A specialist maker sells drives through dealers to builders of packaging machines, machine-tool feeds and robot axes. It needs a brushless industrial servo motor that starts, stops and holds position all day without a fan or cooling water. Dealers want a motor that fits the usual flange and takes cable sets they already stock. Their electricians must be able to reach the phase connections, and to change a damaged connector or feedback unit, without soldering on the motor. It sells in the middle of the market: reliability comes before the lowest price.

The customer's amplifier stands in a separate cabinet. Its feedback input suits a two-pole resolver (7 V, 10 kHz), and it also reads thermistors. The mounting screws must be reachable from behind the flange.

| Need | Target or limit |
|---|---|
| Torque at standstill, continuous | 6 N m |
| Rated point | 2.5 kW at 6,000 rpm (4 N m) |
| Peak torque, for seconds | 18 N m |
| Supply | 200 V three-phase class, at most 230 V; 15 A continuous, 40 A for seconds |
| Shaft load | 500 N radial at the middle of the shaft end, with 150 N axial either way |
| Bearing life at those loads and top speed | 20,000 h |
| Flange | 100 mm square, pilot 95 j6, four M8 on a 115 mm circle |
| Shaft end | 19 k6, ending 40 mm from the mounting face; 6 mm keyway, M6 centre thread |
| Cable plugs | M23 power; 10-pole bayonet signal, shell size 12 |
| Length behind the mounting face, with receptacles | 300 mm |
| Height above the shaft axis | 100 mm |
| Mass | 9.5 kg |
| Surroundings | air to 40 °C, dust and splashes, IP54, insulation class F |
| Volume | 3,000 a year |

## Design

**Torque inside a 100 mm square**

The flange fixes the width, so torque has to come from length. I settle on a stator stack 125 mm long with a 48 mm bore. At 6 N m the mean shear in the gap is 6 / (2π × 0.024² × 0.125) = 13 kPa, and three times that at peak. The magnets have to carry it. Ferrite, with a remanence near 0.4 T against 1.1 T for samarium-cobalt, would need roughly 125 × 1.1 / 0.4 = 344 mm of stack for the same flux, and only 300 mm is allowed behind the mounting face. I take samarium-cobalt and accept its price, because it also keeps its strength in a hot rotor.

The rotor has six poles, so 6,000 rpm means 300 Hz in the iron. That calls for thin sheet in the stator: 0.35 mm M270-35A, 357 pieces. The rotor core sees a nearly steady field and can be 0.5 mm M400-50A.

The winding has nine coils in 18 slots, three in series per phase. With 17 turns a coil the motor makes 0.30 V s between lines, which is 0.30 × 628 = 188 V at top speed, and 0.52 N m/A. Standstill then takes 6 / 0.52 = 11.5 A and the peak about 35 A. Twenty-one turns would put the back-EMF alone at 233 V, over the amplifier's 230 V; fourteen would push the peak to 42 A, over its 40 A. Seventeen sits well between. Wire of 1.4 mm carries 7.5 A/mm² at standstill.

Eighteen slots against six poles would cog every 20°. A skewed stator cures that but makes winding harder. Instead I split the rotor into five rings of magnets, each turned 4° from the last. Every rotor sheet has five bore notches 64° apart, and each packet takes the shaft key in the next notch, so one stamping serves all five. A magnet weighs 11.5 g and pulls outward with 0.0115 × 0.0215 × 628² = 98 N at top speed. It is glued between ribs and banded with 0.3 mm of glass tape. The running gap outside the band is 0.65 mm.

**A cool body that still leaves room for the bolts**

A single cast housing was tempting. Drawn out lengthwise, with 1° of draft over 170 mm, it would lose 3 mm a side and be 94 mm across at its small end; around the 86 mm rear seat that leaves 4 mm of wall and nothing for fins. In a die that opens sideways, the grooves on two of the faces would be undercuts. An extrusion keeps its section. I use 6063-T6, with ten grooves 3 mm deep on each face, which lengthen the outline by nearly half. The corners are cut back to coves, so each M8 screw has about 10 mm round its centre for head and key. Sawing, boring, drilling, tapping and painting finish it, and 3,000 a year pays for the die.

The ends are not prismatic. Front flange and rear housing are gravity die cast in A356, then turned where they locate. Eight M4 screws hold the flange. At peak torque they share 18 / 0.0517 = 348 N, or 44 N each, which their clamping friction carries: 3 kN a screw at a coefficient of 0.1 holds 300 N.

The awkward joint is steel stack to aluminium body. I shrink it in with 0.1 mm on 85 mm. Aluminium outgrows steel by about 11.5 µm per metre and kelvin, so that fit is gone some 100 K above room temperature, and at a 100 °C body only about 0.02 mm remains. So there is also a bonded band 55 mm long: 18 N m makes 424 N at its surface, over 14,700 mm², or 0.03 MPa. Two 4 mm dowels stand in a notch along the stack and could take the whole peak at about 215 N each.

**Two bearings, one fixed**

The radial load acts 34.5 mm ahead of the front bearing's middle, and the bearings are 187 mm apart. The front one carries 500 × (1 + 34.5/187) = 592 N. It must also be the fixed one, so that heat doesn't move the shaft end. With rotor weight, 150 N of thrust and 60 N of preload, its equivalent load is 0.56 × 600 + 2.0 × 210, about 0.76 kN. A 6204, rated 12.7 kN, would last about 13,000 h. A 6304, rated 15.9 kN, gives (15.9/0.76)³ = 9,200 million turns, about 25,000 h. I take the 6304. A circlip holds it on the shaft, and a bevelled one wedges its outer ring against the flange's shoulder without end play.

Behind, a 6202 slides in its seat under a wave washer. It needs that freedom: with everything 80 K warmer, the body outgrows the shaft by 187 × 11.5e-6 × 80 = 0.17 mm between bearings.

The shaft is 42CrMo4, turned and ground. Its weak spot in bending is the front circlip groove, 19 mm across: 500 N × 27 mm gives 20 MPa before the notch effect. Five times that, 100 MPa, is still far below the 300 MPa or more that 42CrMo4 bears in fatigue. Brass plates at both ends of the rotor take the balancing cuts.

**Leads that come apart**

Receptacles straight on the housing would keep the motor low, but the winding's leads would end in them, and a broken connector would mean cutting and soldering. A terminal box costs 40 mm of height, which the brief allows. Its joint rises 25° to the rear. That leaves a front wall about 5 mm high, so a nut driver reaches the three studs, and a rear wall 35 mm high for both receptacles. Base and lid are die-cast A380. The studs stand on a pressed phenolic board with barriers between the lugs. The box's two sponge gaskets are die-cut and squeezed from 1.5 to 1 mm against metal pads, which also carry the earth; the paint is masked there.

The resolver sits behind the rear bearing, under a laser-cut cover. Three clamps hold it so that it can be turned to the winding's zero. It and the thermistors end in small sockets tied to its shell, and the signal receptacle comes ready-wired with their mates. Three thermistor beads, one in each phase, trip at 150 °C.

**Assembly and service**

The stack is welded, wound and impregnated. It is lowered from the rear into the body, which is warmed to 150 °C, with its dowels in and its seat wetted with epoxy. The balanced rotor gets its rear bearing and then the front flange, and enters from the front. The rear housing slides over the bearing while the leads pass through its window. Resolver, box, receptacles, lugs and plugs follow, then the covers. In service, four screws open the resolver end and two open the box. Box, resolver and rear housing come off without a cut lead.

**Against the brief**

- Standstill, rated and peak torque: met on current and flux; temperature to be tested. I estimate 140 W of loss at standstill and 170 W at the rated point, a body near 100 °C and a winding near 120 °C in air of 40 °C, on a mounting plate that helps cool it. Held still at the worst angle, one phase carries 11.5 × √2 = 16.3 A and makes twice its mean heat; its temperature must be worked out too. The narrow grooves won't give their full area's worth in still air.
- Supply: met, at an estimated 195 V at the rated point, 11.5 A of 15 A and about 35 A of 40 A. The M23 contacts are rated 30 A, so the peak (49 A in one contact at standstill) leans on its short duration; their maker must give a rating for that, then to be tested.
- Shaft loads and bearing life: loads and fatigue life met by calculation, about 25,000 h at the front against 20,000. Grease life in a hot body may govern; it is to be worked out from the maker's data before release, and tested.
- Flange, screw access and plugs: met, 100 mm square, pilot 95, 9 mm holes on 115 mm, 10 mm of radius for an M8 head's 6.5; M23 and ten-pole shell 12.
- Shaft end: met, 40 mm out. But its shoulder stands 2.5 mm ahead of the mounting face, so a hub has 37.5 mm of seat. A hub that needs the full 40 mm won't go home. The buyer is still to be asked about such hubs; for them the shoulder must move back.
- Length: met, 270 mm to the end of the power receptacle.
- Height: met, 90.5 mm of 100.
- Mass: met, about 8.4 kg of 9.5.
- IP54: to be tested. The front bearing's contact seal is the only barrier at the shaft, so this motor is not for an oil-filled gearbox. If the buyer's robot axes need one, a shaft seal must be added.
- Insulation class F: met for the winding, by materials of class H.
- Solder-free repair: met for both receptacles and the resolver.
- Volume: the tooling suits 3,000 a year, but hours for winding and assembly aren't shown. Price: not costed. Both are needed before release.

design.py (build123d, millimetres) builds the pieces and their assembly, and ends with product, the parts list, where each made piece names the folder of its shop programs. Its other words: bodies: what moves as one, the first standing still; joins: how the copies of a body hold; joints: a tree, each at 0 in the pose drawn; flexible: thin and springy; cables: drawn only; order: each copy with the way it comes from, and how far; show: about six seconds of the product at work; stands: false if it is held, hung or bolted down; mounted: what a wall, door or bench holds; carries: the load of its use; yearly: how many are made in a year; spec: the ratings, loads, sizes and flows of such a product; drives: what moves each axis. Part 1 of 2:

FILE: design.py
"""Brushless AC servo motor: 100 mm flange, 6 N m at standstill, 2.5 kW at 6000 rpm, resolver, terminal box."""

import math

from build123d import *


# Places along the axis (_AT) count from the mounting face toward the rear. Pieces on the axis have their z along it and their y up.
SIZE = 100  # across the flats of flange, body and rear housing
AXIS_H = SIZE / 2
STOCK = 1  # on cast faces that are machined
BREAK = 0.5  # lead-in of bores, spigots and shoulders
DRAFT, CORE_DRAFT, CAST_R = 1, 2, 1.5
CLEAR = {2.5: 2.9, 3: 3.4, 4: 4.5}  # screw: its clearance hole
PITCH = {2.5: 0.45, 3: 0.5, 4: 0.7, 6: 1}
HEAD = {3: (5.5, 2.5), 4: (7, 3)}  # ISO 4762: head, key
BUTTON_HEAD = (4.7, 1.4, 1.5)  # ISO 7380 M2.5: across, high, key
WASHER_D, WASHER_T, SEAL_WASHER_T, SPRING_WASHER_T = 7, 0.5, 1, 1  # captive on the M4 screws and nuts: serrated, sealing, conical

# Front flange: pilot and bolt circle of IEC 60072 FF115, with the close holes for M8 that servo motors have
FLANGE_T, FLANGE_R = 17, 7
PILOT_D, PILOT_H = 95, 3
MOUNT_PCD, MOUNT_D, MOUNT_SINK = 115, 9, 10.5
PILOT_HOLE_PCD, PILOT_HOLE_D, PILOT_HOLES = 85, 6, 8
PILOT_HOLE_DEPTH = 7
FRONT_SCREW, FRONT_SCREW_L = 4, 20
FRONT_SCREW_XY = (25.5, 45)
FRONT_CBORE_D, FRONT_CBORE_DEPTH = 7.2, 7  # the heads lie 2.5 under the mounting face
RECESS_D, RECESS_BREAK = 42, 0.3
FRONT_BEARING = (20, 52, 15, 30.4)  # 6304-2RS: bore, outside, width, inner ring
FRONT_BEARING_AT, BALLS = 7, 8
FRONT_BOSS_D, FRONT_BOSS_TURNED, FRONT_BOSS_END = 63, 59.5, 27
FLANGE_ROOM_D, FLANGE_FLOOR_AT, FLANGE_RIBS, FLANGE_RIB_T = 77, 3, 4, 4  # cored from behind

# Spigots and their O-rings
SPIGOT_L, REAR_SPIGOT_L, SPIGOT_PLAY = 7, 11.5, 0.02  # H7/j6; the rear one ends 0.5 behind the stator, as its stop
O_CORD, O_GROOVE_W, O_GROOVE_DEPTH, O_GROOVE_FROM = 1.5, 2, 1.2, 2

# Finned body
BODY_L, BODY_ARM, COVE_R, BODY_EDGE_R = 170, 60, 11, 1
GROOVES, FIN_PITCH, GROOVE_MOUTH, GROOVE_ROOT, GROOVE_DEPTH, FIN_R = 10, 4.5, 3.2, 2, 3, 0.5
FRONT_SEAT_D, REAR_SEAT_D, REAR_SEAT_L, O_RING_RAMP = 84, 86, 12, 1.5
STATOR_RELIEF_L, STATOR_RELIEF_DEPTH = 2, 0.3  # lets the stack sit home on its shoulder
BOND_FROM, BOND_TO, BOND_DEPTH, BOND_RAMP = 85, 140, 0.1, 1  # a band of the stator's seat that keeps a film of epoxy
PIN_D, PIN_L, PIN_PRESS, PIN_SPOT_D, PIN_TURN, PINS_AT = 4, 8, 0.02, 6, 270, (65, 160)  # two dowels from below key the stack by its notch
BODY_TAP_DEPTH = 13

# Rear housing and cover
HOUSING_AT = FLANGE_T + BODY_L
HOUSING_L, HOUSING_ARM, HOUSING_EDGE_R = 67, 61, 1.2
HOUSING_WALL, MOUTH_R, PAD_H = 3, 3.2, 49  # the milled pad of the terminal box counts from the axis
CHAMBER_D, WALL_FROM, WALL_TO = 80.6, 21, 25  # winding chamber and bearing wall, from the housing's joint
REAR_BEARING = (15, 35, 11, 21.4)  # 6202-2Z
REAR_BEARING_AT, REAR_BEARING_PLAY = 196, 0.02  # it slides as the frame grows warm
REAR_BOSS_D, REAR_LIP_D = 43, 28
WAVE_WASHER = (29, 34.6, 0.4, 1.7)  # inside, outside, strip, working height (3 free)
WASHER_SEAT = REAR_BEARING_AT - HOUSING_AT + REAR_BEARING[2] + WAVE_WASHER[3]
REAR_SCREW, REAR_SCREW_L, REAR_SCREW_XY, REAR_SCREW_SEAT = 4, 20, (41.5, 22), 10  # their holes lie outside the O-ring, so their heads seal
WELL_D, WELL_CORED_D = 7.5, 6
WINDOW_R, WINDOW_W, WINDOW_SPAN = 33.5, 8.5, 66  # the way through the bearing wall for the leads with their lugs and socket
COVER_T, COVER_INSET, COVER_GASKET_T, COVER_GASKET_BORE = 3, 0.5, 0.8, 82
COVER_PAD_D, COVER_PAD_H = 6, 0.5  # left standing on the housing's rear face: they locate the gasket and set its squeeze
COVER_SCREW, COVER_SCREW_L, COVER_SCREW_XY, COVER_SINK, COVER_TAP_DEPTH = 3, 10, (24, 44.5), 6.8, 8
RIB_XY = (19, 40)  # inner corner of the ribs that take the screws of cover and box
COVER_AT = HOUSING_AT + HOUSING_L + COVER_PAD_H
PLATE_L, PLATE_W, PLATE_T = 50, 36, 0.5  # rating plate on the far side

# Stator: 18 slots, six poles, nine coils of 17 turns
STACK_AT, STACK_L, LAMINATION_T = 50, 125, 0.35  # thin low-loss sheet, as the flux turns at 300 Hz
LAMINATIONS = round(STACK_L / LAMINATION_T)
STATOR_D, STATOR_BORE, STATOR_SHRINK = 85, 48, 0.1  # tight up to a body of 123 C; beyond that the bond and the dowels hold it
NOTCH_W, NOTCH_DEPTH, NOTCH_R = PIN_D + 0.04, 2, 0.3  # epoxy fills the play
PIN_TIP_R = STATOR_D / 2 - NOTCH_DEPTH + 0.1
SLOTS, TOOTH_W, SLOT_FROM, SLOT_TO, SLOT_R, SLOT_MOUTH, TIP_TO = 18, 4.2, 25.6, 37, 2, 2.4, 24.8
SEAMS, SEAM_R = 3, 1.5  # grooves for the welds that hold the stack
LINER_T, LINER_CUFF, WEDGE_FROM, WEDGE_T = 0.25, 2.5, 0.15, 0.5
COILS, COIL_SPAN = 9, 3
HEAD_FROM, HEAD_TO, HEAD_W, HEAD_INNER_R, HEAD_OUTER_R = 5, 19, 5, 29, 34.5  # the end turns lie in two tiers
PAPER_T, PAPER_OVER = 0.25, 0.5  # phase separators, and how far they stand past the end turns
TAPE_T, STITCH_W, STITCH_TURN = 0.3, 2, 50  # the lacing has a stitch where two coils cross
THERMISTOR_D, THERMISTOR_L, THERMISTOR_TURN, SENSED_COILS = 3, 7, 42, (3, 4, 5)  # one bead buried in each phase

# Rotor
POLES, MAGNETS_IN_ROW, MAGNET_T, MAGNET_GLUE = 6, 5, 3, 0.05
PACKET_L, ROTOR_SHEET_T = STACK_L / MAGNETS_IN_ROW, 0.5  # one welded packet, stacked to +-0.25, under each ring of magnets
PACKET_SHEETS = round(PACKET_L / ROTOR_SHEET_T)
MAGNET_L, MAGNET_PLAY = PACKET_L - 1, 0.2  # +-0.1 as bought; play to each rib
SKEW_STEP = 360 / SLOTS / MAGNETS_IN_ROW  # the rings of magnets are staggered over one slot pitch, against cogging
INDEX_STEP = 360 / POLES + SKEW_STEP  # between the notches in a lamination's bore: each packet takes the key in the next one
CORE_D, CORE_BORE, CORE_RIB_W, CORE_RIB_H, CORE_PRESS = 40, 24, 3, 1, 0.04
CORE_KEY = dict(w=4, long=120, depth=2.5, hub=1.8, at=STACK_AT + STACK_L / 2)  # section and depths to DIN 6885
KEY_PLAY = 0.04
ROTOR_D = CORE_D + 2 * (MAGNET_GLUE + MAGNET_T)
BAND_T, BALANCE_D, BALANCE_T, BALANCE_BREAK = 0.3, 45, 5, 0.3

# Resolver
RESOLVER_AT, RESOLVER_L, RESOLVER_D, RESOLVER_RIM_D, RESOLVER_RIM_T, RESOLVER_LEADS_AT = 214, 26, 52, 55, 6, 12
RESOLVER_BORE, RESOLVER_HUB_D, RESOLVER_ROTOR_D, RESOLVER_INSET, RESOLVER_ROTOR_L = 12.5, 22, 33, 1, 28
RESOLVER_SEAT_D, RESOLVER_SEAT_DEPTH, RESOLVER_LEDGE_D, RESOLVER_PLAY = 62, 4, 50, 0.04
CLAMPS, CLAMP_TURN, CLAMP_PCD, CLAMP_BOSS_D = 3, 30, 62, 9
CLAMP_D, CLAMP_T, CLAMP_FOOT_D, CLAMP_FOOT_L, CLAMP_SCREW, CLAMP_SCREW_L = 9.6, 2, 6.6, 1.8, 4, 10
RESOLVER_KEY = dict(w=3, long=16, depth=1.8, hub=1.4, at=RESOLVER_AT + RESOLVER_L / 2)  # DIN 6885 A
SPACER_D, SPACER_BORE, SPACER_BREAK = 21, 15.06, 0.3  # the nut clamps hub, spacer and the bearing's inner ring against the shaft's neck
NUT_WASHER = (13, 18, 1)

# Plugs of resolver and thermistors: their sockets are tied to the resolver's shell, behind the rear cover
RESOLVER_PLUG, THERMISTOR_PLUG = dict(poles=6, turn=200), dict(poles=2, turn=172)
PLUG_PITCH, PLUG_T, PLUG_L, PLUG_OUT, PLUG_PLAY, PLUG_KEY = 2, 3.4, 12, 4, 0.1, 0.5
SOCKET_AT, SOCKET_L, SOCKET_WALL = 226, 14, 1
SOCKET_T = PLUG_T + 2 * SOCKET_WALL
TIE_AT, TIE_W, TIE_T, TIE_HEAD, TIE_TURN = 231, 3.6, 1.1, (4.5, 6, 6), 300

# Shaft: its end stands 40 out from the mounting face and its shoulder 2.5; keyway to DIN 6885 A, centre to DIN 332 D
END_D, END_L, END_CHAMFER, SHOULDER_AT = 19, 40, 1, -2.5
KEYWAY_W, KEYWAY_L, KEYWAY_DEPTH, KEYWAY_FROM, KEYWAY_TURN = 6, 25, 3.5, 3, 210
END_THREAD, END_THREAD_L, END_THREAD_DRILL, END_SINK = 6, 16, 20, 6.6
COLLAR_D, NECK_D, SEAT_OVER = 27, 20, 0.01  # the end is k6, the bearing seats are k5
NUT_THREAD, NUT_PITCH, NUT_T, NUT_AF, RELIEF_D, RELIEF_W, SHAFT_END_AT, CENTRE_D = 12, 1, 6, 18, 10.4, 2, 251.5, 4
FRONT_CLIP = dict(groove=19, slot=1.3, t=1.2, back=2.6, lug=4, wide=4, gap=3.6, hole=2)  # DIN 471 20 x 1.2
FRONT_CLIP_TURN = 150  # where its lugs stand
BORE_CLIP = dict(seated=54.7, spring=0.2, t=2, bevel=15, back=4.7, lug=6.7, gap=8, hole=2.5)  # bevelled: it wedges the outer ring against its shoulder
BORE_GROOVE_D, BORE_GROOVE_LEAD = 55.5, 0.3  # the groove is deeper than the ring sits and begins over the bearing
COLLAR_AT, CORE_AT, NECK_AT = FRONT_BEARING_AT + FRONT_BEARING[2], STACK_AT - BALANCE_T, STACK_AT + STACK_L + BALANCE_T + 3
HUB_AT, HUB_PLAY, HUB_CLEAR = RESOLVER_AT + RESOLVER_INSET, 0.02, 1
SPACER_AT = REAR_BEARING_AT + REAR_BEARING[2]
SPACER_L = HUB_AT - SPACER_AT
THREAD_AT = HUB_AT + RESOLVER_ROTOR_L - BREAK
SHAFT_STEPS = {  # diameter, from, to, and the chamfer (across, along) at the end that faces away from the collar
    "end": (END_D + SEAT_OVER, -END_L, SHOULDER_AT, (END_CHAMFER, END_CHAMFER)),
    "front bearing": (FRONT_BEARING[0] + SEAT_OVER, SHOULDER_AT, COLLAR_AT, (0.1, 0.4)),
    "collar": (COLLAR_D, COLLAR_AT, CORE_AT, (BREAK, BREAK)),
    "core": (CORE_BORE + CORE_PRESS, CORE_AT, NECK_AT, (BREAK, 2)),  # knurled lengthwise
    "neck": (NECK_D, NECK_AT, REAR_BEARING_AT, (0.3, 0.3)),
    "rear bearing": (REAR_BEARING[0] + SEAT_OVER, REAR_BEARING_AT, HUB_AT - HUB_CLEAR, (0.3, 0.3)),
    "resolver": (RESOLVER_BORE - HUB_PLAY, HUB_AT - HUB_CLEAR, THREAD_AT - RELIEF_W, (0.2, 0.3)),
    "thread": (NUT_THREAD, THREAD_AT, SHAFT_END_AT, (0.8, 0.8)),
}
DRIVE_STEPS, TAIL_STEPS = ("end", "front bearing", "collar"), ("thread", "resolver", "rear bearing", "neck", "core")
SHAFT_GROOVES = {  # diameter, from, to
    "front": (FRONT_CLIP["groove"], FRONT_BEARING_AT - FRONT_CLIP["slot"], FRONT_BEARING_AT),
    "relief": (RELIEF_D, THREAD_AT - RELIEF_W, THREAD_AT),
}
KEYWAYS = {"end": dict(w=KEYWAY_W, long=KEYWAY_L, depth=KEYWAY_DEPTH, at=KEYWAY_FROM + KEYWAY_L / 2 - END_L), "core": CORE_KEY, "resolver": RESOLVER_KEY}  # all in one line

# Terminal box: its own origin is the middle of its underside, its axes are the product's
BOX_AT, BOX_W, BOX_H, BOX_R, SLOPE = 220.5, 65, 40.5, 2, 25
GASKET_T, BOX_GASKET_L, BOX_GASKET_W = 1.5, 58, 61
GASKET_GAP, FOOT_D, EAR_PAD_D = 1, 8.2, 7  # feet and pads take the screws' force and set the gaskets' squeeze; they stay bare and carry the earth
BOX_STOCK = 0.5  # on the feet and the earth pad
BOX_Z = AXIS_H + PAD_H + GASKET_GAP
JOINT_H = 20  # of the base's sloping face, at mid-length
JOINT_L = BOX_W / math.cos(math.radians(SLOPE))
RIM_OUT, RIM_T, RIM_R, RIM_EDGE_R = 2, 1.8, 4, 0.7
EAR_Y, EAR_D, EAR_TIP_D, EAR_DEPTH, LID_BOSS_D, LID_BOSS_H, LID_SCREW, LID_SCREW_L = 36.5, 12, 8, 5, 8.5, 4, 4, 10
LID_WALL, BOX_WALL, BOX_FLOOR, BOX_BACK = 2.5, 3, 3, 6.8
BOX_SCREW, BOX_SCREW_L, BOX_SCREW_X, BOX_SCREW_Y, PAD_TAP_DEPTH = 4, 10, (-22.5, 20), 23, 7.5
LEAD_SLOT_X, LEAD_SLOT_L, LEAD_SLOT_W, LEAD_SLOT_DEPTH = 11.5, 38, 14, 5.5  # in the housing's roof
GROMMET_L, GROMMET_W, GROMMET_WALL, GROMMET_LIP_T = 34, 10, 1.5, 1.2  # its hole in the box's floor
EARTH_XY, EARTH_PAD_D, EARTH_PAD_H, EARTH_SPOT_D, EARTH_TURN, EARTH_SCREW_L = (-3, 23), 9, 1, 10, -15, 16  # its screw goes through into the housing
SOCKET_H, SOCKET_SCREW, SOCKET_SCREW_L, SOCKET_TAP_DEPTH = 16, 2.5, 6, 4.7  # low heads leave 10.5 of barrel for the bayonet nut; blind holes
SIGNAL = dict(y=-15.5, flange=26.2, t=1.6, holes=20.6, d=19, long=13.5, bore=15, back=17.5, hole=18, gap=0.4)  # MIL-C-26482 shell 12
POWER = dict(y=15, flange=25, t=2.5, holes=19.8, d=23, long=17, bore=19, back=19.8, hole=20, gap=0)  # M23
FLANGE_GASKET_T = 0.5  # under the signal receptacle
SOCKET_BACK_L, CUP_L = 5, 3
SIGNAL_PINS = [(3.3 * k, z) for z, row in ((-2.9, (-1, 0, 1)), (0, (-1.5, -0.5, 0.5, 1.5)), (2.9, (-1, 0, 1))) for k in row]
POWER_PINS = {"U": (3.2, 3.2), "V": (-3.2, -3.2), "W": (-3.2, 3.2), "PE": (3.2, -3.2)}
POWER_WIRE, LINK_WIRE, SIGNAL_WIRE = 2.4, 2, 1

# Terminal board
BOARD_XY, BOARD_W, BOARD_H, BOARD_WALL = (-12, -5.2), 12, 9, 2.5
BARRIER_T, BARRIER_H, BARRIER_REACH = 2.4, 21, 17  # each pair of lugs lies between two walls, which stand 3 past it
STUD, STUD_L, STUD_PITCH, STUD_AF, STUD_HEAD_T, STUD_NUT_T = 4, 16, 14.5, 7, 2.8, 3.2
BOARD_SCREW, BOARD_SCREW_L, BOARD_TAP_DEPTH, BOARD_EAR_D, BOARD_EAR_T = 3, 12, 6.5, 8, 3
LUG_W, LUG_T, LUG_REACH, LUG_TUBE, LUG_BORE, LUG_BARREL, LUG_HOLE = 8, 1.6, 14, 4.2, 2.6, 7, 4.3

UP = (Align.CENTER, Align.CENTER, Align.MIN)
JOINT = Plane((0, 0, JOINT_H), x_dir=(1, 0, math.tan(math.radians(SLOPE))), z_dir=(-math.tan(math.radians(SLOPE)), 0, 1))
LID_SEAT = JOINT.offset(GASKET_GAP)


def corners(x, y):
    return [(x, y), (-x, y), (-x, -y), (x, -y)]


def polar(r, angle):
    return r * math.cos(math.radians(angle)), r * math.sin(math.radians(angle))


def lean(length, angle):
    return length * math.tan(math.radians(angle))


FRONT_SCREWS = corners(*FRONT_SCREW_XY) + corners(*FRONT_SCREW_XY[::-1])
REAR_SCREWS = corners(*REAR_SCREW_XY)
COVER_SCREWS = corners(*COVER_SCREW_XY)
CLAMP_SCREWS = [polar(CLAMP_PCD / 2, CLAMP_TURN + k * 360 / CLAMPS) for k in range(CLAMPS)]
BOX_SCREWS = [(x, side * BOX_SCREW_Y) for x in BOX_SCREW_X for side in (-1, 1)]
BOARD_EARS = [(BOX_SCREW_X[0] - BOARD_XY[0], side * STUD_PITCH / 2) for side in (-1, 1)]
BOARD_SCREWS = [(BOARD_XY[0] + x, BOARD_XY[1] + y) for x, y in BOARD_EARS]
SOCKET_SCREWS = [(socket["y"] + u, SOCKET_H + v) for socket in (SIGNAL, POWER) for u, v in corners(socket["holes"] / 2, socket["holes"] / 2)]
EARS = [(0, -EAR_Y), (0, EAR_Y)]
STUDS = [(0, k * STUD_PITCH) for k in (-1, 0, 1)]


def rounded(points):
    """A closed outline through (x, y) or (x, y, corner radius)."""
    spots, bends = [Vector(p[:2]) for p in points], []
    for k, (spot, point) in enumerate(zip(spots, points)):
        radius = point[2] if len(point) > 2 else 0
        back, on = (spots[k - 1] - spot).normalized(), (spots[(k + 1) % len(spots)] - spot).normalized()
        half = math.radians(back.get_angle(on)) / 2
        reach, rise = radius / math.tan(half), radius / math.sin(half) - radius
        bends.append((spot + back * reach, spot + (back + on).normalized() * rise, spot + on * reach) if radius else (spot,))
    edges = []
    for before, bend in zip(bends[-1:] + bends, bends):
        edges.append(Edge.make_line(before[-1], bend[0]))
        if len(bend) > 1:
            edges.append(Edge.make_three_point_arc(*bend))
    return Face(Wire(edges))


def turned(points):
    """The solid that an outline of (radius, z) or (radius, z, corner radius) sweeps about z."""
    with BuildPart() as solid:
        revolve(Plane.XZ * rounded(points), axis=Axis.Z)
    return solid.part


def drilled(d, depth, tap=None, tap_depth=0, sink=None):
    """The room of a blind hole from z = 0 downward: drill with its point, thread at its major diameter, countersink."""
    mouth = tap or d
    edge = [(sink / 2, 0), (mouth / 2, (mouth - sink) / 2)] if sink else [(mouth / 2, 0)]
    thread = [(tap / 2, -tap_depth), (d / 2, -tap_depth)] if tap else []
    return turned([(0, 0), *edge, *thread, (d / 2, -depth), (0, -depth - lean(d / 2, 20))])


def tapped(size, depth):
    return drilled(size - PITCH[size], depth + 2 * PITCH[size], size, depth)


def root_of(casting, z):
    """The edge where a spigot rises from the face at z."""
    return casting.edges().filter_by(GeomType.CIRCLE).filter_by_position(Axis.Z, z - 0.01, z + 0.01).sort_by(SortBy.RADIUS)[-1]


def cove(arm, edge, inset=0):
    """One corner of the square section: two flats and a cove, which leave room for a mounting bolt and its key."""
    flat, side = SIZE / 2 - inset, arm / 2 - inset
    return [(flat, side, edge), (side, side, COVE_R + inset), (side, flat, edge)]


def four_times(quarter):
    return [(x * c - y * s, x * s + y * c, r) for c, s in ((1, 0), (0, 1), (-1, 0), (0, -1)) for x, y, r in quarter]


# ---------------------------------------------------------------- Front flange


def flange_casting():
    back, spigot_end = FLANGE_T + STOCK, FLANGE_T + SPIGOT_L + STOCK
    front, boss_end, seat_r = -PILOT_H - STOCK, FRONT_BOSS_END + STOCK, FRONT_BEARING[1] / 2 - STOCK
    with BuildPart() as casting:
        with BuildSketch(Plane.XY.offset(back)):
            RectangleRounded(SIZE, SIZE, FLANGE_R)
        extrude(amount=-back - STOCK, taper=DRAFT)
        with BuildSketch(Plane.XY.offset(-STOCK)):
            Circle(PILOT_D / 2 + STOCK + lean(PILOT_H, CORE_DRAFT))
        extrude(amount=-PILOT_H, taper=CORE_DRAFT)
        with BuildSketch(Plane.XY.offset(back)):
            Circle(FRONT_SEAT_D / 2 + STOCK + lean(SPIGOT_L, CORE_DRAFT))
        extrude(amount=SPIGOT_L, taper=CORE_DRAFT)
        fillet(root_of(casting, back), CAST_R)
        with BuildSketch(Plane.XY.offset(spigot_end)) as room:  # four pockets, with ribs between them
            Circle(FLANGE_ROOM_D / 2)
            Circle(FRONT_BOSS_D / 2, mode=Mode.SUBTRACT)
            with PolarLocations(SIZE / 4, FLANGE_RIBS, 45):
                Rectangle(SIZE / 2, FLANGE_RIB_T, mode=Mode.SUBTRACT)
            fillet(room.vertices(), 3)
        extrude(amount=FLANGE_FLOOR_AT - spigot_end, taper=CORE_DRAFT, mode=Mode.SUBTRACT)
        fillet(casting.edges().filter_by_position(Axis.Z, FLANGE_FLOOR_AT - 0.01, FLANGE_FLOOR_AT + 0.01), CAST_R)
        with BuildSketch(Plane.XY.offset(spigot_end)):
            Circle(FRONT_BOSS_D / 2 - BREAK)
        extrude(amount=boss_end - spigot_end, taper=CORE_DRAFT)
        step = FRONT_BEARING_AT + STOCK
        add(turned([(0, front), (RECESS_D / 2 - STOCK - lean(step - front, CORE_DRAFT), front), (RECESS_D / 2 - STOCK, step), (seat_r - lean(boss_end - step, CORE_DRAFT), step, CAST_R), (seat_r, boss_end), (0, boss_end)]), mode=Mode.SUBTRACT)
    return casting.part


def spigot_outline(seat_d, face, length, way):
    """(radius, z) from a joint face along its spigot, which points that way: O-ring groove and lead-in."""
    r, floor = (seat_d - SPIGOT_PLAY) / 2, seat_d / 2 - O_GROOVE_DEPTH
    steps = [(r, 0), (r, O_GROOVE_FROM), (floor, O_GROOVE_FROM), (floor, O_GROOVE_FROM + O_GROOVE_W), (r, O_GROOVE_FROM + O_GROOVE_W), (r, length - BREAK), (r - BREAK, length)]
    return [(radius, face + way * z) for radius, z in steps]


def clip_groove():
    """(radius, z) of the bore circlip's groove, from its bevelled rear flank to its square front one."""
    seat_r, floor_r, bearing_end = FRONT_BEARING[1] / 2, BORE_GROOVE_D / 2, FRONT_BEARING_AT + FRONT_BEARING[2]
    front, rear = bearing_end - BORE_GROOVE_LEAD, bearing_end + BORE_CLIP["t"]
    return [(seat_r, rear), (floor_r, rear - lean(floor_r - seat_r, BORE_CLIP["bevel"])), (floor_r, front), (seat_r, front)]


def make_front_flange():
    seat_r, spigot_end = FRONT_BEARING[1] / 2, FLANGE_T + SPIGOT_L
    with BuildPart() as flange:
        add(flange_casting())
        add(turned([  # all that the lathe leaves
            (RECESS_D / 2 + RECESS_BREAK, -PILOT_H), (PILOT_D / 2 - BREAK, -PILOT_H), (PILOT_D / 2, BREAK - PILOT_H), (PILOT_D / 2, 0), (SIZE, 0), (SIZE, FLANGE_T),
            *spigot_outline(FRONT_SEAT_D, FLANGE_T, SPIGOT_L, 1), (FRONT_BOSS_TURNED / 2, spigot_end), (FRONT_BOSS_TURNED / 2, FRONT_BOSS_END),
            (seat_r + BREAK, FRONT_BOSS_END), (seat_r, FRONT_BOSS_END - BREAK), *clip_groove(),
            (seat_r, FRONT_BEARING_AT), (RECESS_D / 2, FRONT_BEARING_AT), (RECESS_D / 2, RECESS_BREAK - PILOT_H)]), mode=Mode.INTERSECT)
        with Locations(Plane.XY.rotated((180, 0, 0))):
            with PolarLocations(MOUNT_PCD / 2, 4, 45):
                CounterSinkHole(MOUNT_D / 2, MOUNT_SINK / 2, FLANGE_T, 90)
            with Locations(*FRONT_SCREWS):
                CounterBoreHole(CLEAR[FRONT_SCREW] / 2, FRONT_CBORE_D / 2, FRONT_CBORE_DEPTH, FLANGE_T)
            with Locations((0, 0, PILOT_H)), PolarLocations(PILOT_HOLE_PCD / 2, PILOT_HOLES):
                add(drilled(PILOT_HOLE_D, PILOT_HOLE_DEPTH), mode=Mode.SUBTRACT)
    return flange.part


# ---------------------------------------------------------------- Finned body


def body_section():
    """The extruded outline as (x, y, corner radius): on each face ten tapered grooves between two plain borders."""
    top, root = SIZE / 2, SIZE / 2 - GROOVE_DEPTH
    side = []
    for k in range(GROOVES):
        y = (k - (GROOVES - 1) / 2) * FIN_PITCH
        side += [(top, y - GROOVE_MOUTH / 2, FIN_R), (root, y - GROOVE_ROOT / 2, FIN_R), (root, y + GROOVE_ROOT / 2, FIN_R), (top, y + GROOVE_MOUTH / 2, FIN_R)]
    return four_times(side + cove(BODY_ARM, BODY_EDGE_R))


def body_bore():
    """(radius, z) from front to rear: the flange's seat, the stator's shoulder with its relief, the stator's seat with its bonding band, the housing's seat."""
    shoulder, step, bond_from, bond_to = STACK_AT - FLANGE_T, BODY_L - REAR_SEAT_L, BOND_FROM - FLANGE_T, BOND_TO - FLANGE_T
    front_r, stator_r, rear_r, relief_r = FRONT_SEAT_D / 2, STATOR_D / 2, REAR_SEAT_D / 2, STATOR_D / 2 + STATOR_RELIEF_DEPTH
    return [(front_r + BREAK, 0), (front_r, O_RING_RAMP), (front_r, shoulder), (relief_r, shoulder), (relief_r, shoulder + STATOR_RELIEF_L / 2), (stator_r, shoulder + STATOR_RELIEF_L),
            (stator_r, bond_from - BOND_RAMP), (stator_r + BOND_DEPTH, bond_from), (stator_r + BOND_DEPTH, bond_to), (stator_r, bond_to + BOND_RAMP),
            (stator_r, step - O_RING_RAMP), (rear_r, step), (rear_r, BODY_L - O_RING_RAMP), (rear_r + BREAK, BODY_L)]


def make_finned_body():
    with BuildPart() as body:
        extrude(rounded(body_section()), amount=BODY_L, dir=(0, 0, 1))
        add(turned([(0, 0), *body_bore(), (0, BODY_L)]), mode=Mode.SUBTRACT)
        with Locations(Plane.XY.rotated((180, 0, 0))), Locations(*FRONT_SCREWS):
            add(tapped(FRONT_SCREW, BODY_TAP_DEPTH), mode=Mode.SUBTRACT)
        with Locations(Plane.XY.offset(BODY_L)), Locations(*REAR_SCREWS):
            add(tapped(REAR_SCREW, BODY_TAP_DEPTH), mode=Mode.SUBTRACT)
        with Locations(*[Plane((*polar(SIZE / 2, PIN_TURN), at - FLANGE_T), z_dir=(*polar(1, PIN_TURN), 0)) for at in PINS_AT]):
            CounterBoreHole((PIN_D - PIN_PRESS) / 2, PIN_SPOT_D / 2, GROOVE_DEPTH, SIZE / 2 - PIN_TIP_R)
    return body.part


# ---------------------------------------------------------------- Rear housing and cover


def housing_outline():
    """The rear housing's section as cast. Its die opens sideways, so the sides are straight and flush with the body, and roof, underside and flats have the draft."""
    half, arm, slope = SIZE / 2, HOUSING_ARM / 2, lean(HOUSING_ARM / 2, DRAFT)
    upper = [(half, arm - lean(half - arm, DRAFT) / 2, HOUSING_EDGE_R), (arm, arm + lean(half - arm, DRAFT) / 2, COVE_R), (arm, half, HOUSING_EDGE_R)]
    lower = [(arm, slope - half, HOUSING_EDGE_R), *[(x, -y, r) for x, y, r in upper[1::-1]]]
    side = [*lower, *upper]
    return rounded([(0, -half), *side, (0, half + slope), *[(-x, y, r) for x, y, r in side[::-1]]])


def housing_mouth():
    """The opening at the rear: an even wall, with a rib for each cover screw."""
    x, y = RIB_XY
    wall, arm, roof = SIZE / 2 - HOUSING_WALL, HOUSING_ARM / 2 - HOUSING_WALL, PAD_H - HOUSING_WALL
    quarter = [(wall, arm, MOUTH_R), (arm, arm, COVE_R - 2), (arm, y, MOUTH_R), (x, y, 2), (x, roof, MOUTH_R)]
    half = quarter + [(-u, v, r) for u, v, r in quarter[::-1]]
    return rounded(half + [(-u, -v, r) for u, v, r in half])


def housing_casting():
    back, tip = HOUSING_L + COVER_PAD_H + STOCK, -REAR_SPIGOT_L - STOCK
    boss_end, bore_r = REAR_BEARING_AT - HOUSING_AT - 1 - STOCK, REAR_BEARING[1] / 2 - STOCK
    ledge, lip_r, lip_from = RESOLVER_AT - HOUSING_AT, REAR_LIP_D / 2 - STOCK - BREAK, WASHER_SEAT - STOCK
    with BuildPart() as casting:
        extrude(Pos(0, 0, -STOCK) * housing_outline(), amount=back + STOCK, dir=(0, 0, 1))
        extrude(Pos(0, 0, back) * housing_mouth(), amount=back - WALL_TO, dir=(0, 0, -1), taper=CORE_DRAFT, mode=Mode.SUBTRACT)
        with BuildSketch(Plane.XY.offset(-STOCK)):
            Circle(REAR_SEAT_D / 2 + STOCK + lean(REAR_SPIGOT_L, CORE_DRAFT))
        extrude(amount=-REAR_SPIGOT_L, taper=CORE_DRAFT)
        fillet(root_of(casting, -STOCK), CAST_R)
        with BuildSketch(Plane.XY.offset(WALL_TO)) as seat:  # the resolver's seat, with a boss for each clamp
            Circle(RESOLVER_SEAT_D / 2)
            with Locations(*CLAMP_SCREWS):
                Circle(CLAMP_BOSS_D / 2)
            fillet(seat.vertices().filter_by(lambda v: abs(v.Y) > 1 and abs(math.hypot(v.X, v.Y) - RESOLVER_SEAT_D / 2) < 0.01), 2)
        top = ledge + RESOLVER_SEAT_DEPTH + STOCK
        extrude(amount=top - WALL_TO, taper=CORE_DRAFT)
        fillet(casting.edges().filter_by_position(Axis.Z, WALL_TO - 0.01, WALL_TO + 0.01), CAST_R)
        with BuildSketch(Plane.XY.offset(WALL_TO + CAST_R)), Locations(*REAR_SCREWS):  # wells for the screws' heads
            Circle(WELL_CORED_D / 2)
        extrude(amount=REAR_SCREW_SEAT + STOCK - WALL_TO - CAST_R, taper=CORE_DRAFT, mode=Mode.SUBTRACT)
        add(turned([  # the winding's chamber round the bearing boss, the bearing's bore and the resolver's
            (0, tip), (CHAMBER_D / 2, tip), (CHAMBER_D / 2 - lean(WALL_FROM - tip, CORE_DRAFT), WALL_FROM, CAST_R), (REAR_BOSS_D / 2 + lean(WALL_FROM - boss_end, CORE_DRAFT), WALL_FROM, CAST_R),
            (REAR_BOSS_D / 2, boss_end), (bore_r, boss_end), (bore_r - lean(lip_from - boss_end, CORE_DRAFT), lip_from, CAST_R), (lip_r - lean(WALL_TO - lip_from, CORE_DRAFT), lip_from),
            (lip_r, WALL_TO), (RESOLVER_LEDGE_D / 2, WALL_TO, CAST_R), (RESOLVER_LEDGE_D / 2 + lean(top - WALL_TO, CORE_DRAFT), top), (0, top)]), mode=Mode.SUBTRACT)
        with BuildSketch(Plane.XY.offset(top)):
            SlotArc(Edge.make_circle(WINDOW_R, start_angle=90 - WINDOW_SPAN / 2, end_angle=90 + WINDOW_SPAN / 2), WINDOW_W)
        extrude(amount=WALL_FROM - top - STOCK, taper=CORE_DRAFT, mode=Mode.SUBTRACT)
    return casting.part


def housing_bore():
    """(radius, z) from front to rear: the boss's face, the bearing's seat, the wave washer's lip, the resolver's seat and its face."""
    boss_end, bore_r = REAR_BEARING_AT - HOUSING_AT - 1, (REAR_BEARING[1] + REAR_BEARING_PLAY) / 2
    ledge = RESOLVER_AT - HOUSING_AT
    top, rim_r, reach = ledge + RESOLVER_SEAT_DEPTH, (RESOLVER_RIM_D + RESOLVER_PLAY) / 2, (CLAMP_PCD + CLAMP_BOSS_D) / 2 + STOCK
    return [(reach, boss_end), (bore_r + BREAK, boss_end), (bore_r, boss_end + BREAK), (bore_r, WASHER_SEAT), (REAR_LIP_D / 2, WASHER_SEAT), (REAR_LIP_D / 2, ledge),
            (rim_r, ledge), (rim_r, top - BREAK), (rim_r + BREAK, top), (reach, top)]


def make_rear_housing():
    reach, top = housing_bore()[-1]
    with BuildPart() as housing:
        add(housing_casting())
        add(turned([(SIZE, HOUSING_L), (SIZE, 0), *spigot_outline(REAR_SEAT_D, 0, REAR_SPIGOT_L, -1), (reach, -REAR_SPIGOT_L), *housing_bore(), (reach, HOUSING_L)]), mode=Mode.INTERSECT)
        with BuildSketch(Plane.XY.offset(HOUSING_L)), Locations(*COVER_SCREWS):
            Circle(COVER_PAD_D / 2)
        extrude(amount=COVER_PAD_H)
        with BuildSketch(Plane.XY.offset(REAR_SCREW_SEAT)), Locations(*REAR_SCREWS):
            Circle(WELL_D / 2)
        extrude(amount=WALL_TO + CAST_R - REAR_SCREW_SEAT, mode=Mode.SUBTRACT)
        with Locations(*REAR_SCREWS):
            Hole(CLEAR[REAR_SCREW] / 2, WALL_TO)
        with Locations(Plane.XY.offset(top)), Locations(*CLAMP_SCREWS):
            Hole(CLAMP_SCREW / 2, top - WALL_FROM + 1)
        with Locations(Plane.XY.offset(HOUSING_L + COVER_PAD_H)), Locations(*COVER_SCREWS):
            add(tapped(COVER_SCREW, COVER_TAP_DEPTH), mode=Mode.SUBTRACT)
        pad = Plane((0, PAD_H, BOX_AT - HOUSING_AT), x_dir=(0, 0, 1), z_dir=(0, 1, 0))
        split(bisect_by=pad, keep=Keep.BOTTOM)
        with BuildSketch(pad), Locations((LEAD_SLOT_X, 0)):
            SlotOverall(LEAD_SLOT_L, LEAD_SLOT_W, rotation=90)
        extrude(amount=-LEAD_SLOT_DEPTH, mode=Mode.SUBTRACT)
        with Locations(pad):
            with Locations(*BOX_SCREWS[:2]):
                add(tapped(BOX_SCREW, PAD_TAP_DEPTH), mode=Mode.SUBTRACT)
            with Locations(*BOX_SCREWS[2:], EARTH_XY):
                Hole(BOX_SCREW / 2, PAD_H - RIB_XY[1] + 2)
            with Locations(*BOARD_SCREWS):
                add(tapped(BOARD_SCREW, BOARD_TAP_DEPTH), mode=Mode.SUBTRACT)
    return housing.part


def cover_outline():
    return rounded(four_times(cove(HOUSING_ARM, BODY_EDGE_R, COVER_INSET)))


def make_rear_cover():
    with BuildPart() as cover:
        extrude(cover_outline(), amount=COVER_T, dir=(0, 0, 1))
        with Locations(Plane.XY.offset(COVER_T)), Locations(*COVER_SCREWS):
            CounterSinkHole(CLEAR[COVER_SCREW] / 2, COVER_SINK / 2, COVER_T, 90)
    return cover.part


def make_cover_gasket():
    with BuildPart() as gasket:
        with BuildSketch():
            add(cover_outline())
            Circle(COVER_GASKET_BORE / 2, mode=Mode.SUBTRACT)
            with Locations(*COVER_SCREWS):
                Circle(COVER_PAD_D / 2, mode=Mode.SUBTRACT)
        extrude(amount=COVER_GASKET_T)
    return gasket.part


def make_rating_plate():
    with BuildPart() as plate:
        with BuildSketch():
            RectangleRounded(PLATE_L, PLATE_W, 2)
        extrude(amount=PLATE_T)
    return plate.part


# ---------------------------------------------------------------- Terminal box


def box_rim():
    """The outline of the sloping joint, with an ear for each screw."""
    with BuildSketch() as rim:
        RectangleRounded(JOINT_L + 2 * RIM_OUT, BOX_W + 2 * RIM_OUT, RIM_R)
        SlotCenterToCenter(2 * EAR_Y, EAR_D, rotation=90)
        fillet(rim.vertices().filter_by(lambda v: abs(v.X) < EAR_D and abs(v.Y) < EAR_Y - 1), 1.5)
    return rim.sketch


def base_feet():
    """Under each screw through the floor: a bar at the front, for box and terminal board, and three round ones."""
    front, rear = BOX_SCREW_X
    with BuildSketch() as feet:
        with Locations((front, 0)):
            SlotCenterToCenter(2 * BOX_SCREW_Y, FOOT_D, rotation=90)
        with Locations(*BOX_SCREWS[2:], EARTH_XY):
            Circle(FOOT_D / 2)
    return feet.sketch


def base_wedge(wall, floor, back, radius):
    """The base's outside, or with walls its room: it leaves the die square to the joint."""
    with BuildPart() as wedge:
        with BuildSketch(JOINT), Locations((BOX_H / 2, 0)):
            Rectangle(JOINT_L + BOX_H - 2 * wall, BOX_W - 2 * wall)
        extrude(amount=-BOX_H, taper=DRAFT)
        with Locations((BOX_W / 2 - back, 0, floor)):
            Box(2 * BOX_W, 2 * BOX_W, BOX_H, align=(Align.MAX, Align.CENTER, Align.MIN), mode=Mode.INTERSECT)
        fillet(wedge.edges().filter_by(lambda edge: JOINT.to_local_coords(edge.center()).Z < -0.1), radius)
    return wedge.part


def base_casting():
    with BuildPart() as casting:
        add(base_wedge(0, 0, 0, 1.2))
        extrude(JOINT * box_rim(), amount=-RIM_T, taper=CORE_DRAFT)
        with Locations(JOINT.location * Rot(180, 0, 0)), Locations(*EARS):
            Cone(EAR_D / 2 - 0.3, EAR_TIP_D / 2, EAR_DEPTH, align=UP)
        with Locations(JOINT), Locations(*EARS):
            Cone(EAR_PAD_D / 2, EAR_PAD_D / 2 - lean(GASKET_GAP, 5), GASKET_GAP, align=UP)
        extrude(base_feet(), amount=GASKET_GAP + BOX_STOCK, dir=(0, 0, -1), taper=SLOPE + 5)
        add(base_wedge(BOX_WALL, BOX_FLOOR, BOX_BACK, 1), mode=Mode.SUBTRACT)
        with Locations((*EARTH_XY, BOX_FLOOR)):
            Cone(EARTH_PAD_D / 2 + lean(EARTH_PAD_H, SLOPE + 5), EARTH_PAD_D / 2 - lean(BOX_STOCK, SLOPE + 5), EARTH_PAD_H + BOX_STOCK, align=UP)
    return casting.part


def make_box_base():
    with BuildPart() as base:
        add(base_casting())
        split(bisect_by=Plane.XY.offset(-GASKET_GAP), keep=Keep.TOP)
        with Locations((*EARTH_XY, BOX_FLOOR + EARTH_PAD_H)):  # the earth lug's spot face
            Cylinder(EARTH_SPOT_D / 2, 2 * BOX_STOCK, align=UP, mode=Mode.SUBTRACT)
        with BuildSketch(Plane.XY.offset(-GASKET_GAP)):
            with Locations((LEAD_SLOT_X, 0)):
                SlotOverall(GROMMET_L, GROMMET_W, rotation=90)
            with Locations(*BOX_SCREWS, EARTH_XY):
                Circle(CLEAR[BOX_SCREW] / 2)
            with Locations(*BOARD_SCREWS):
                Circle(CLEAR[BOARD_SCREW] / 2)
        extrude(amount=GASKET_GAP + BOX_FLOOR + EARTH_PAD_H, mode=Mode.SUBTRACT)
        with Locations(Plane.YZ.offset(BOX_W / 2)):
            for socket in (SIGNAL, POWER):
                with Locations((socket["y"], SOCKET_H)):
                    Hole(socket["hole"] / 2, BOX_BACK + 1)
            with Locations(*SOCKET_SCREWS):
                add(tapped(SOCKET_SCREW, SOCKET_TAP_DEPTH), mode=Mode.SUBTRACT)
        with Locations(LID_SEAT), Locations(*EARS):
            Hole(LID_SCREW / 2, GASKET_GAP + EAR_DEPTH)
    return base.part


def lid_wedge(wall, radius):
    """The lid's outside, or with a wall its room: upright front, level top, the rest square to the joint."""
    with BuildPart() as wedge:
        with BuildSketch(), Locations((-BOX_H / 2, 0)):
            Rectangle(JOINT_L + BOX_H - 2 * wall, BOX_W - 2 * wall)
        extrude(amount=BOX_H, taper=DRAFT)
        with Locations(LID_SEAT.location.inverse()), Locations((wall - BOX_W / 2, 0, BOX_H - wall)):
            Box(2 * BOX_W, 2 * BOX_W, BOX_H, align=(Align.MIN, Align.CENTER, Align.MAX), mode=Mode.INTERSECT)
        fillet(wedge.edges().filter_by(lambda edge: edge.center().Z > 0.1), radius)
    return wedge.part


def make_box_lid():
    """Its origin is the middle of its joint face, and z stands square to that face."""
    with BuildPart() as lid:
        add(lid_wedge(0, BOX_R))
        extrude(box_rim(), amount=RIM_T, taper=CORE_DRAFT)
        fillet(lid.faces().filter_by(Plane.XY).filter_by_position(Axis.Z, RIM_T - 0.01, RIM_T + 0.01)[0].outer_wire().edges(), RIM_EDGE_R)
        fillet(lid.edges().filter_by_position(Axis.Z, RIM_T - 0.01, RIM_T + 0.01).filter_by(Axis.Y).sort_by(Axis.X)[1], 0.6)
        with Locations(*EARS):
            Cone(EAR_D / 2 - 0.8, LID_BOSS_D / 2, LID_BOSS_H, align=UP)
        add(lid_wedge(LID_WALL, 1), mode=Mode.SUBTRACT)
        with Locations(*EARS):
            Cone(CLEAR[LID_SCREW] / 2 + lean(LID_BOSS_H, CORE_DRAFT), CLEAR[LID_SCREW] / 2, LID_BOSS_H, align=UP, mode=Mode.SUBTRACT)
    return lid.part


def make_box_gasket():
    with BuildPart() as gasket:
        with BuildSketch():
            RectangleRounded(BOX_GASKET_L, BOX_GASKET_W, 2)
            with Locations((LEAD_SLOT_X, 0)):
                SlotOverall(LEAD_SLOT_L, LEAD_SLOT_W, rotation=90, mode=Mode.SUBTRACT)
            add(base_feet(), mode=Mode.SUBTRACT)
        extrude(amount=GASKET_T)
    return gasket.part


def make_lid_gasket():
    with BuildPart() as gasket:
        with BuildSketch():
            RectangleRounded(JOINT_L + 2 * RIM_OUT, BOX_W + 2 * RIM_OUT, RIM_R)
            RectangleRounded(JOINT_L - 2 * BOX_WALL, BOX_W - 2 * BOX_WALL, 1, mode=Mode.SUBTRACT)
            with Locations(*EARS):
                Circle(EAR_PAD_D / 2, mode=Mode.SUBTRACT)
        extrude(amount=GASKET_T)
    return gasket.part


def make_terminal_board():
    """Each stud is a hexagon screw whose head sits in a pocket, well above the box's floor. Four barriers part the lugs from each other and from earth, and stop them turning."""
    barrier_l, across = BOARD_W / 2 + BARRIER_REACH, len(STUDS) * STUD_PITCH
    with BuildPart() as board:
        with BuildSketch():
            Rectangle(BOARD_W - BREAK, across)
        extrude(amount=BOARD_H, taper=DRAFT)
        with BuildSketch(), Locations((BARRIER_REACH - barrier_l / 2, 0)), GridLocations(0, STUD_PITCH, 1, len(STUDS) + 1):
            RectangleRounded(barrier_l, BARRIER_T, 1)
        extrude(amount=BARRIER_H, taper=DRAFT)
        with BuildSketch():
            for x, y in BOARD_EARS:
                SlotCenterPoint((x / 2, y), (x, y), BOARD_EAR_D)
        extrude(amount=BOARD_EAR_T, taper=DRAFT)
        with BuildSketch(), Locations(*STUDS):
            RegularPolygon((STUD_AF + 0.4) / 2, 6, major_radius=False, rotation=30)
        extrude(amount=BOARD_H - BOARD_WALL, taper=DRAFT, mode=Mode.SUBTRACT)
        with Locations(*STUDS):
            Hole(LUG_HOLE / 2, BOARD_H)
        with Locations(*BOARD_EARS):
            Hole(CLEAR[BOARD_SCREW] / 2, BOARD_EAR_T)
    return board.part


# ---------------------------------------------------------------- Stator


def slot_side(x, inset=0):
    """Half the width of a slot between parallel teeth, at x from the axis."""
    half = math.pi / SLOTS
    return x * math.tan(half) - (TOOTH_W / 2 + inset) / math.cos(half)


def slot_outline():
    """One slot along +x, from inside the bore: mouth, tooth tips, flanks, round floor."""
    half = [(STATOR_BORE / 2 - 1, SLOT_MOUTH / 2), (TIP_TO, SLOT_MOUTH / 2, 0.3), (SLOT_FROM, slot_side(SLOT_FROM), 0.3), (SLOT_TO, slot_side(SLOT_TO), SLOT_R)]
    return [(x, -y, *r) for x, y, *r in half] + half[::-1]


def slot_room(inset):
    """The slot behind its wedge, drawn in by inset at flanks and floor."""
    start, floor = SLOT_FROM + WEDGE_FROM + WEDGE_T, SLOT_TO - inset
    half = [(start, slot_side(start, inset)), (floor, slot_side(floor, inset), SLOT_R - inset)]
    return rounded([(x, -y, *r) for x, y, *r in half] + half[::-1])

def make_stator_lamination():
    with BuildPart() as lamination:
        with BuildSketch():
            Circle((STATOR_D + STATOR_SHRINK) / 2)
            Circle(STATOR_BORE / 2, mode=Mode.SUBTRACT)
            with PolarLocations(0, SLOTS):
                add(rounded(slot_outline()), mode=Mode.SUBTRACT)
            with PolarLocations(STATOR_D / 2, SEAMS, 180 / SLOTS):
                Circle(SEAM_R, mode=Mode.SUBTRACT)
            with PolarLocations(STATOR_D / 2, 1, PIN_TURN):
                RectangleRounded(2 * NOTCH_DEPTH, NOTCH_W, NOTCH_R, mode=Mode.SUBTRACT)
        extrude(amount=LAMINATION_T)
    return lamination.part


def make_slot_liner():
    with BuildPart() as liner:
        with BuildSketch():
            add(slot_room(0))
            add(slot_room(LINER_T), mode=Mode.SUBTRACT)
        extrude(amount=STACK_L + 2 * LINER_CUFF)
    return liner.part


def make_slot_wedge():
    start = SLOT_FROM + WEDGE_FROM
    half = [(x, slot_side(x)) for x in (start, start + WEDGE_T)]
    with BuildPart() as wedge:
        extrude(rounded([(x, -y) for x, y in half] + half[::-1]), amount=STACK_L + 2 * LINER_CUFF)
    return wedge.part


def head_course():
    """The middle of an end turn. It steps from the inner tier to the outer, so that the nine coils overlap like shingles."""
    span = COIL_SPAN * 360 / SLOTS
    return [polar(HEAD_INNER_R, span * k / 5) for k in range(3)] + [polar(HEAD_OUTER_R, span * k / 5) for k in range(3, 6)]


def head_plan(width):
    with BuildSketch() as head:
        with BuildLine(mode=Mode.PRIVATE) as middle:
            FilletPolyline(*head_course(), radius=HEAD_W)
        SlotArc(middle.wire(), width)
    return head.sketch


def make_coil():
    """Two sides three slots apart, and their end turns."""
    course = head_course()
    with BuildSketch() as sides, PolarLocations(0, 2, 0, 2 * COIL_SPAN * 360 / SLOTS):
        add(slot_room(LINER_T))
    with BuildPart() as coil:
        extrude(head_plan(HEAD_W).moved(Pos(0, 0, -HEAD_FROM)), amount=HEAD_TO - HEAD_FROM, dir=(0, 0, -1))
        fillet(coil.edges().group_by(Axis.Z)[0], HEAD_W / 2 - 0.6)
        mirror(about=Plane.XY.offset(STACK_L / 2))
        extrude(sides.sketch.moved(Pos(0, 0, BREAK - HEAD_FROM)), amount=STACK_L + 2 * (HEAD_FROM - BREAK))
        with BuildSketch(Plane.XY.offset(-HEAD_FROM)), Locations(course[0], course[-1]):  # the bundle, laced tight where it leaves the slot
            Circle(HEAD_W / 2 - 0.2)
        extrude(amount=STACK_L + 2 * HEAD_FROM)
        with Locations((*polar(HEAD_OUTER_R, THERMISTOR_TURN), STACK_L + HEAD_TO)):  # where the wires are parted for a bead, drawn in every coil
            Hole(THERMISTOR_D / 2, THERMISTOR_L)
    return coil.part


def make_phase_separator():
    """A strip of paper round the nose and the outer flank of a coil's inner tier, where the coil before it crosses."""
    start, *_, step, _, _ = course = head_course()
    with BuildPart() as paper:
        with BuildSketch():
            add(head_plan(HEAD_W + 2 * PAPER_T))
            add(head_plan(HEAD_W), mode=Mode.SUBTRACT)
            add(rounded([(start[0] - HEAD_W / 4, -HEAD_W), (SIZE, -HEAD_W), (2 * step[0], 2 * step[1]), *course[3:0:-1], (start[0] - HEAD_W / 4, 0)]), mode=Mode.INTERSECT)
        extrude(amount=HEAD_TO - HEAD_FROM + 2 * PAPER_OVER)
    return paper.part


def make_head_lacing():
    """Glass tape round one winding head, stitched through at each crossing. z = 0 is level with the separators' lower edge."""
    inner, outer, high = HEAD_INNER_R - HEAD_W / 2 - TAPE_T, HEAD_OUTER_R + HEAD_W / 2, HEAD_TO - HEAD_FROM + 2 * PAPER_OVER
    with BuildPart() as stitch:
        with BuildSketch(Plane.XZ), Locations(((inner + outer) / 2, high / 2)):
            RectangleRounded(outer - inner + 2 * TAPE_T, high + 2 * TAPE_T, TAPE_T)
            Rectangle(outer - inner, high, mode=Mode.SUBTRACT)
        revolve(axis=Axis.Z, revolution_arc=math.degrees(STITCH_W / outer))
    with BuildPart() as lacing:
        add(make_ring(2 * outer, 2 * (outer + TAPE_T), high))
        with PolarLocations(0, COILS, STITCH_TURN):
            add(stitch.part)
    return lacing.part


def make_thermistor():
    with BuildPart() as bead:
        Cylinder(THERMISTOR_D / 2, THERMISTOR_L, align=UP)
        fillet(bead.edges().sort_by(Axis.Z)[-1], 0.6)
    return bead.part


# ---------------------------------------------------------------- Rotor


def make_rotor_lamination():
    with BuildPart() as lamination:
        with BuildSketch():
            Circle(CORE_D / 2)
            with PolarLocations(CORE_D / 2, POLES, 180 / POLES):  # ribs that space the magnets and take their torque
                RectangleRounded(2 * CORE_RIB_H, CORE_RIB_W, 0.3)
            Circle(CORE_BORE / 2, mode=Mode.SUBTRACT)
            with PolarLocations(CORE_BORE / 2, MAGNETS_IN_ROW, 0, -MAGNETS_IN_ROW * INDEX_STEP):
                RectangleRounded(2 * CORE_KEY["hub"], CORE_KEY["w"] + KEY_PLAY, 0.2, mode=Mode.SUBTRACT)
        extrude(amount=ROTOR_SHEET_T)
    return lamination.part


def make_magnet():
    with BuildPart() as magnet:
        with BuildSketch():
            Polygon((0, 0), polar(ROTOR_D, -180 / POLES), polar(ROTOR_D, 180 / POLES), align=None)
            Circle(ROTOR_D / 2, mode=Mode.INTERSECT)
            Circle(CORE_D / 2 + MAGNET_GLUE, mode=Mode.SUBTRACT)
            with PolarLocations(CORE_D / 2, POLES, 180 / POLES):
                Rectangle(4 * MAGNET_T, CORE_RIB_W + 2 * MAGNET_PLAY, mode=Mode.SUBTRACT)
        extrude(amount=MAGNET_L)
    return magnet.part


def make_ring(inside, outside, length):
    with BuildPart() as ring:
        Cylinder(outside / 2, length, align=UP)
        Hole(inside / 2)
    return ring.part


def make_rotor_band():
    return make_ring(ROTOR_D, ROTOR_D + 2 * BAND_T, STACK_L)


def chamfered_ring(inside, outside, length, edge):
    with BuildPart() as ring:
        add(make_ring(inside, outside, length))
        chamfer(ring.edges().filter_by(GeomType.CIRCLE), edge)
    return ring.part


def make_balance_plate():
    return chamfered_ring(CORE_BORE, BALANCE_D, BALANCE_T, BALANCE_BREAK)


def keyway_floor(step):
    """The floor of the keyway in that step of the shaft; its x runs along the shaft."""
    return Plane((SHAFT_STEPS[step][0] / 2 - KEYWAYS[step]["depth"], 0, KEYWAYS[step]["at"]), x_dir=(0, 0, 1), z_dir=(1, 0, 0))


def shaft_outline(names, way, stock=None):
    """(radius, z) over the steps named, from one end toward the collar; stock says what is left on a step for grinding."""
    points = []
    for name in names:
        d, start, end, (across, along) = SHAFT_STEPS[name]
        extra, (near, far) = (stock or {}).get(name, 0), (start, end)[::way]
        points += [(d / 2 - across, near), (d / 2 + extra, near + way * along * (1 + extra / across)), (d / 2 + extra, far)]
    return points


def make_shaft():
    """z = 0 is level with the mounting face."""
    with BuildPart() as shaft:
        add(turned([(0, -END_L), *shaft_outline(DRIVE_STEPS, 1), *shaft_outline(TAIL_STEPS, -1)[::-1], (0, SHAFT_END_AT)]))
        for d, start, end in SHAFT_GROOVES.values():
            add(turned([(d / 2, start), (COLLAR_D, start), (COLLAR_D, end), (d / 2, end)]), mode=Mode.SUBTRACT)
        with Locations(Plane.XY.offset(-END_L).rotated((180, 0, 0))):
            add(drilled(END_THREAD - PITCH[END_THREAD], END_THREAD_DRILL, END_THREAD, END_THREAD_L, END_SINK), mode=Mode.SUBTRACT)
        with Locations((0, 0, SHAFT_END_AT)):
            add(turned([(0, 0), (CENTRE_D / 2, 0), (0, -CENTRE_D / 2 / math.tan(math.radians(30)))]), mode=Mode.SUBTRACT)
        for step, keyway in KEYWAYS.items():
            with BuildSketch(keyway_floor(step)):
                SlotOverall(keyway["long"], keyway["w"])
            extrude(amount=keyway["depth"] + BREAK, mode=Mode.SUBTRACT)
    return shaft.part


# ---------------------------------------------------------------- Resolver


def make_resolver_stator():
    bore, rim, shell = RESOLVER_ROTOR_D / 2 + 0.4, RESOLVER_RIM_D / 2, RESOLVER_D / 2
    return turned([(bore, 0), (rim - BREAK, 0), (rim, BREAK), (rim, RESOLVER_RIM_T), (shell, RESOLVER_RIM_T), (shell, RESOLVER_L - BREAK), (shell - BREAK, RESOLVER_L), (bore, RESOLVER_L)])


def make_resolver_rotor():
    bore, hub, drum = RESOLVER_BORE / 2, RESOLVER_HUB_D / 2, RESOLVER_L - 3 * RESOLVER_INSET
    with BuildPart() as rotor:
        add(turned([(bore, BREAK), (bore + BREAK, 0), (RESOLVER_ROTOR_D / 2, 0), (RESOLVER_ROTOR_D / 2, drum), (hub, drum), (hub, RESOLVER_ROTOR_L), (bore, RESOLVER_ROTOR_L)]))
        Box(bore + RESOLVER_KEY["hub"], RESOLVER_KEY["w"] + KEY_PLAY, RESOLVER_ROTOR_L, align=(Align.MIN, Align.CENTER, Align.MIN), mode=Mode.SUBTRACT)
    return rotor.part


def make_resolver_spacer():
    return chamfered_ring(SPACER_BORE, SPACER_D, SPACER_L, SPACER_BREAK)


def make_resolver_clamp():
    """Its head bears on the resolver's rim; its foot stops just short of the seat and keeps it upright."""
    with BuildPart() as clamp:
        Cylinder(CLAMP_D / 2, CLAMP_T, align=UP)
        Cylinder(CLAMP_FOOT_D / 2, CLAMP_FOOT_L, align=(Align.CENTER, Align.CENTER, Align.MAX))
        Hole(CLEAR[CLAMP_SCREW] / 2)
    return clamp.part


# ---------------------------------------------------------------- Bought parts


def ball_row(bearing):
    """Pitch radius and ball radius."""
    return (bearing[0] + bearing[1]) / 4, 0.15 * (bearing[1] - bearing[0])


def make_inner_ring(bearing):
    """With the balls."""
    (bore, _, width, ring), (pitch, ball) = bearing, ball_row(bearing)
    with BuildPart() as inner:
        add(turned([(bore / 2, 0.6), (bore / 2 + 0.6, 0), (ring / 2, 0), (ring / 2, width), (bore / 2 + 0.6, width), (bore / 2, width - 0.6)]))
        with Locations((0, 0, width / 2)), PolarLocations(pitch, BALLS):
            Sphere(ball)
    return inner.part


def make_outer_ring(bearing):
    """With both its seals, which lie a little under the ring's faces."""
    (_, outside, width, ring), (pitch, ball) = bearing, ball_row(bearing)
    r, lip, land = outside / 2, ring / 2 + 0.1, pitch + 0.6 * ball
    half = [(land, 1.4), (lip, 1.4), (lip, 0.4), (land + 1, 0.4), (land + 1, 0), (r - 0.3, 0), (r, 0.3)]
    with BuildPart() as outer:
        add(turned(half + [(radius, width - z) for radius, z in half[::-1]]))
        with Locations((0, 0, width / 2)):
            Torus(pitch, ball + 0.02, mode=Mode.SUBTRACT)
    return outer.part


def make_shaft_circlip(groove, t, back, lug, wide, gap, hole, **_):
    inner, across = groove / 2, gap / 2 + wide / 2
    with BuildPart() as ring:
        with BuildSketch() as flat:
            with Locations((0, 0.2 * back)):
                Circle(inner + 0.8 * back)
            with Locations((-across, -0.6 * inner), (across, -0.6 * inner)):
                Rectangle(wide, inner + lug, align=(Align.CENTER, Align.MAX))
            Circle(inner + lug, mode=Mode.INTERSECT)
            Circle(inner, mode=Mode.SUBTRACT)
            Rectangle(gap, inner + 2 * lug, align=(Align.CENTER, Align.MAX), mode=Mode.SUBTRACT)
            fillet(flat.vertices(), 0.15 * back)
            with Locations((0, -math.sqrt((inner + lug - hole) ** 2 - across**2))), GridLocations(2 * across, 0, 2, 1):
                Circle(hole / 2, mode=Mode.SUBTRACT)
        extrude(amount=t)
    return ring.part
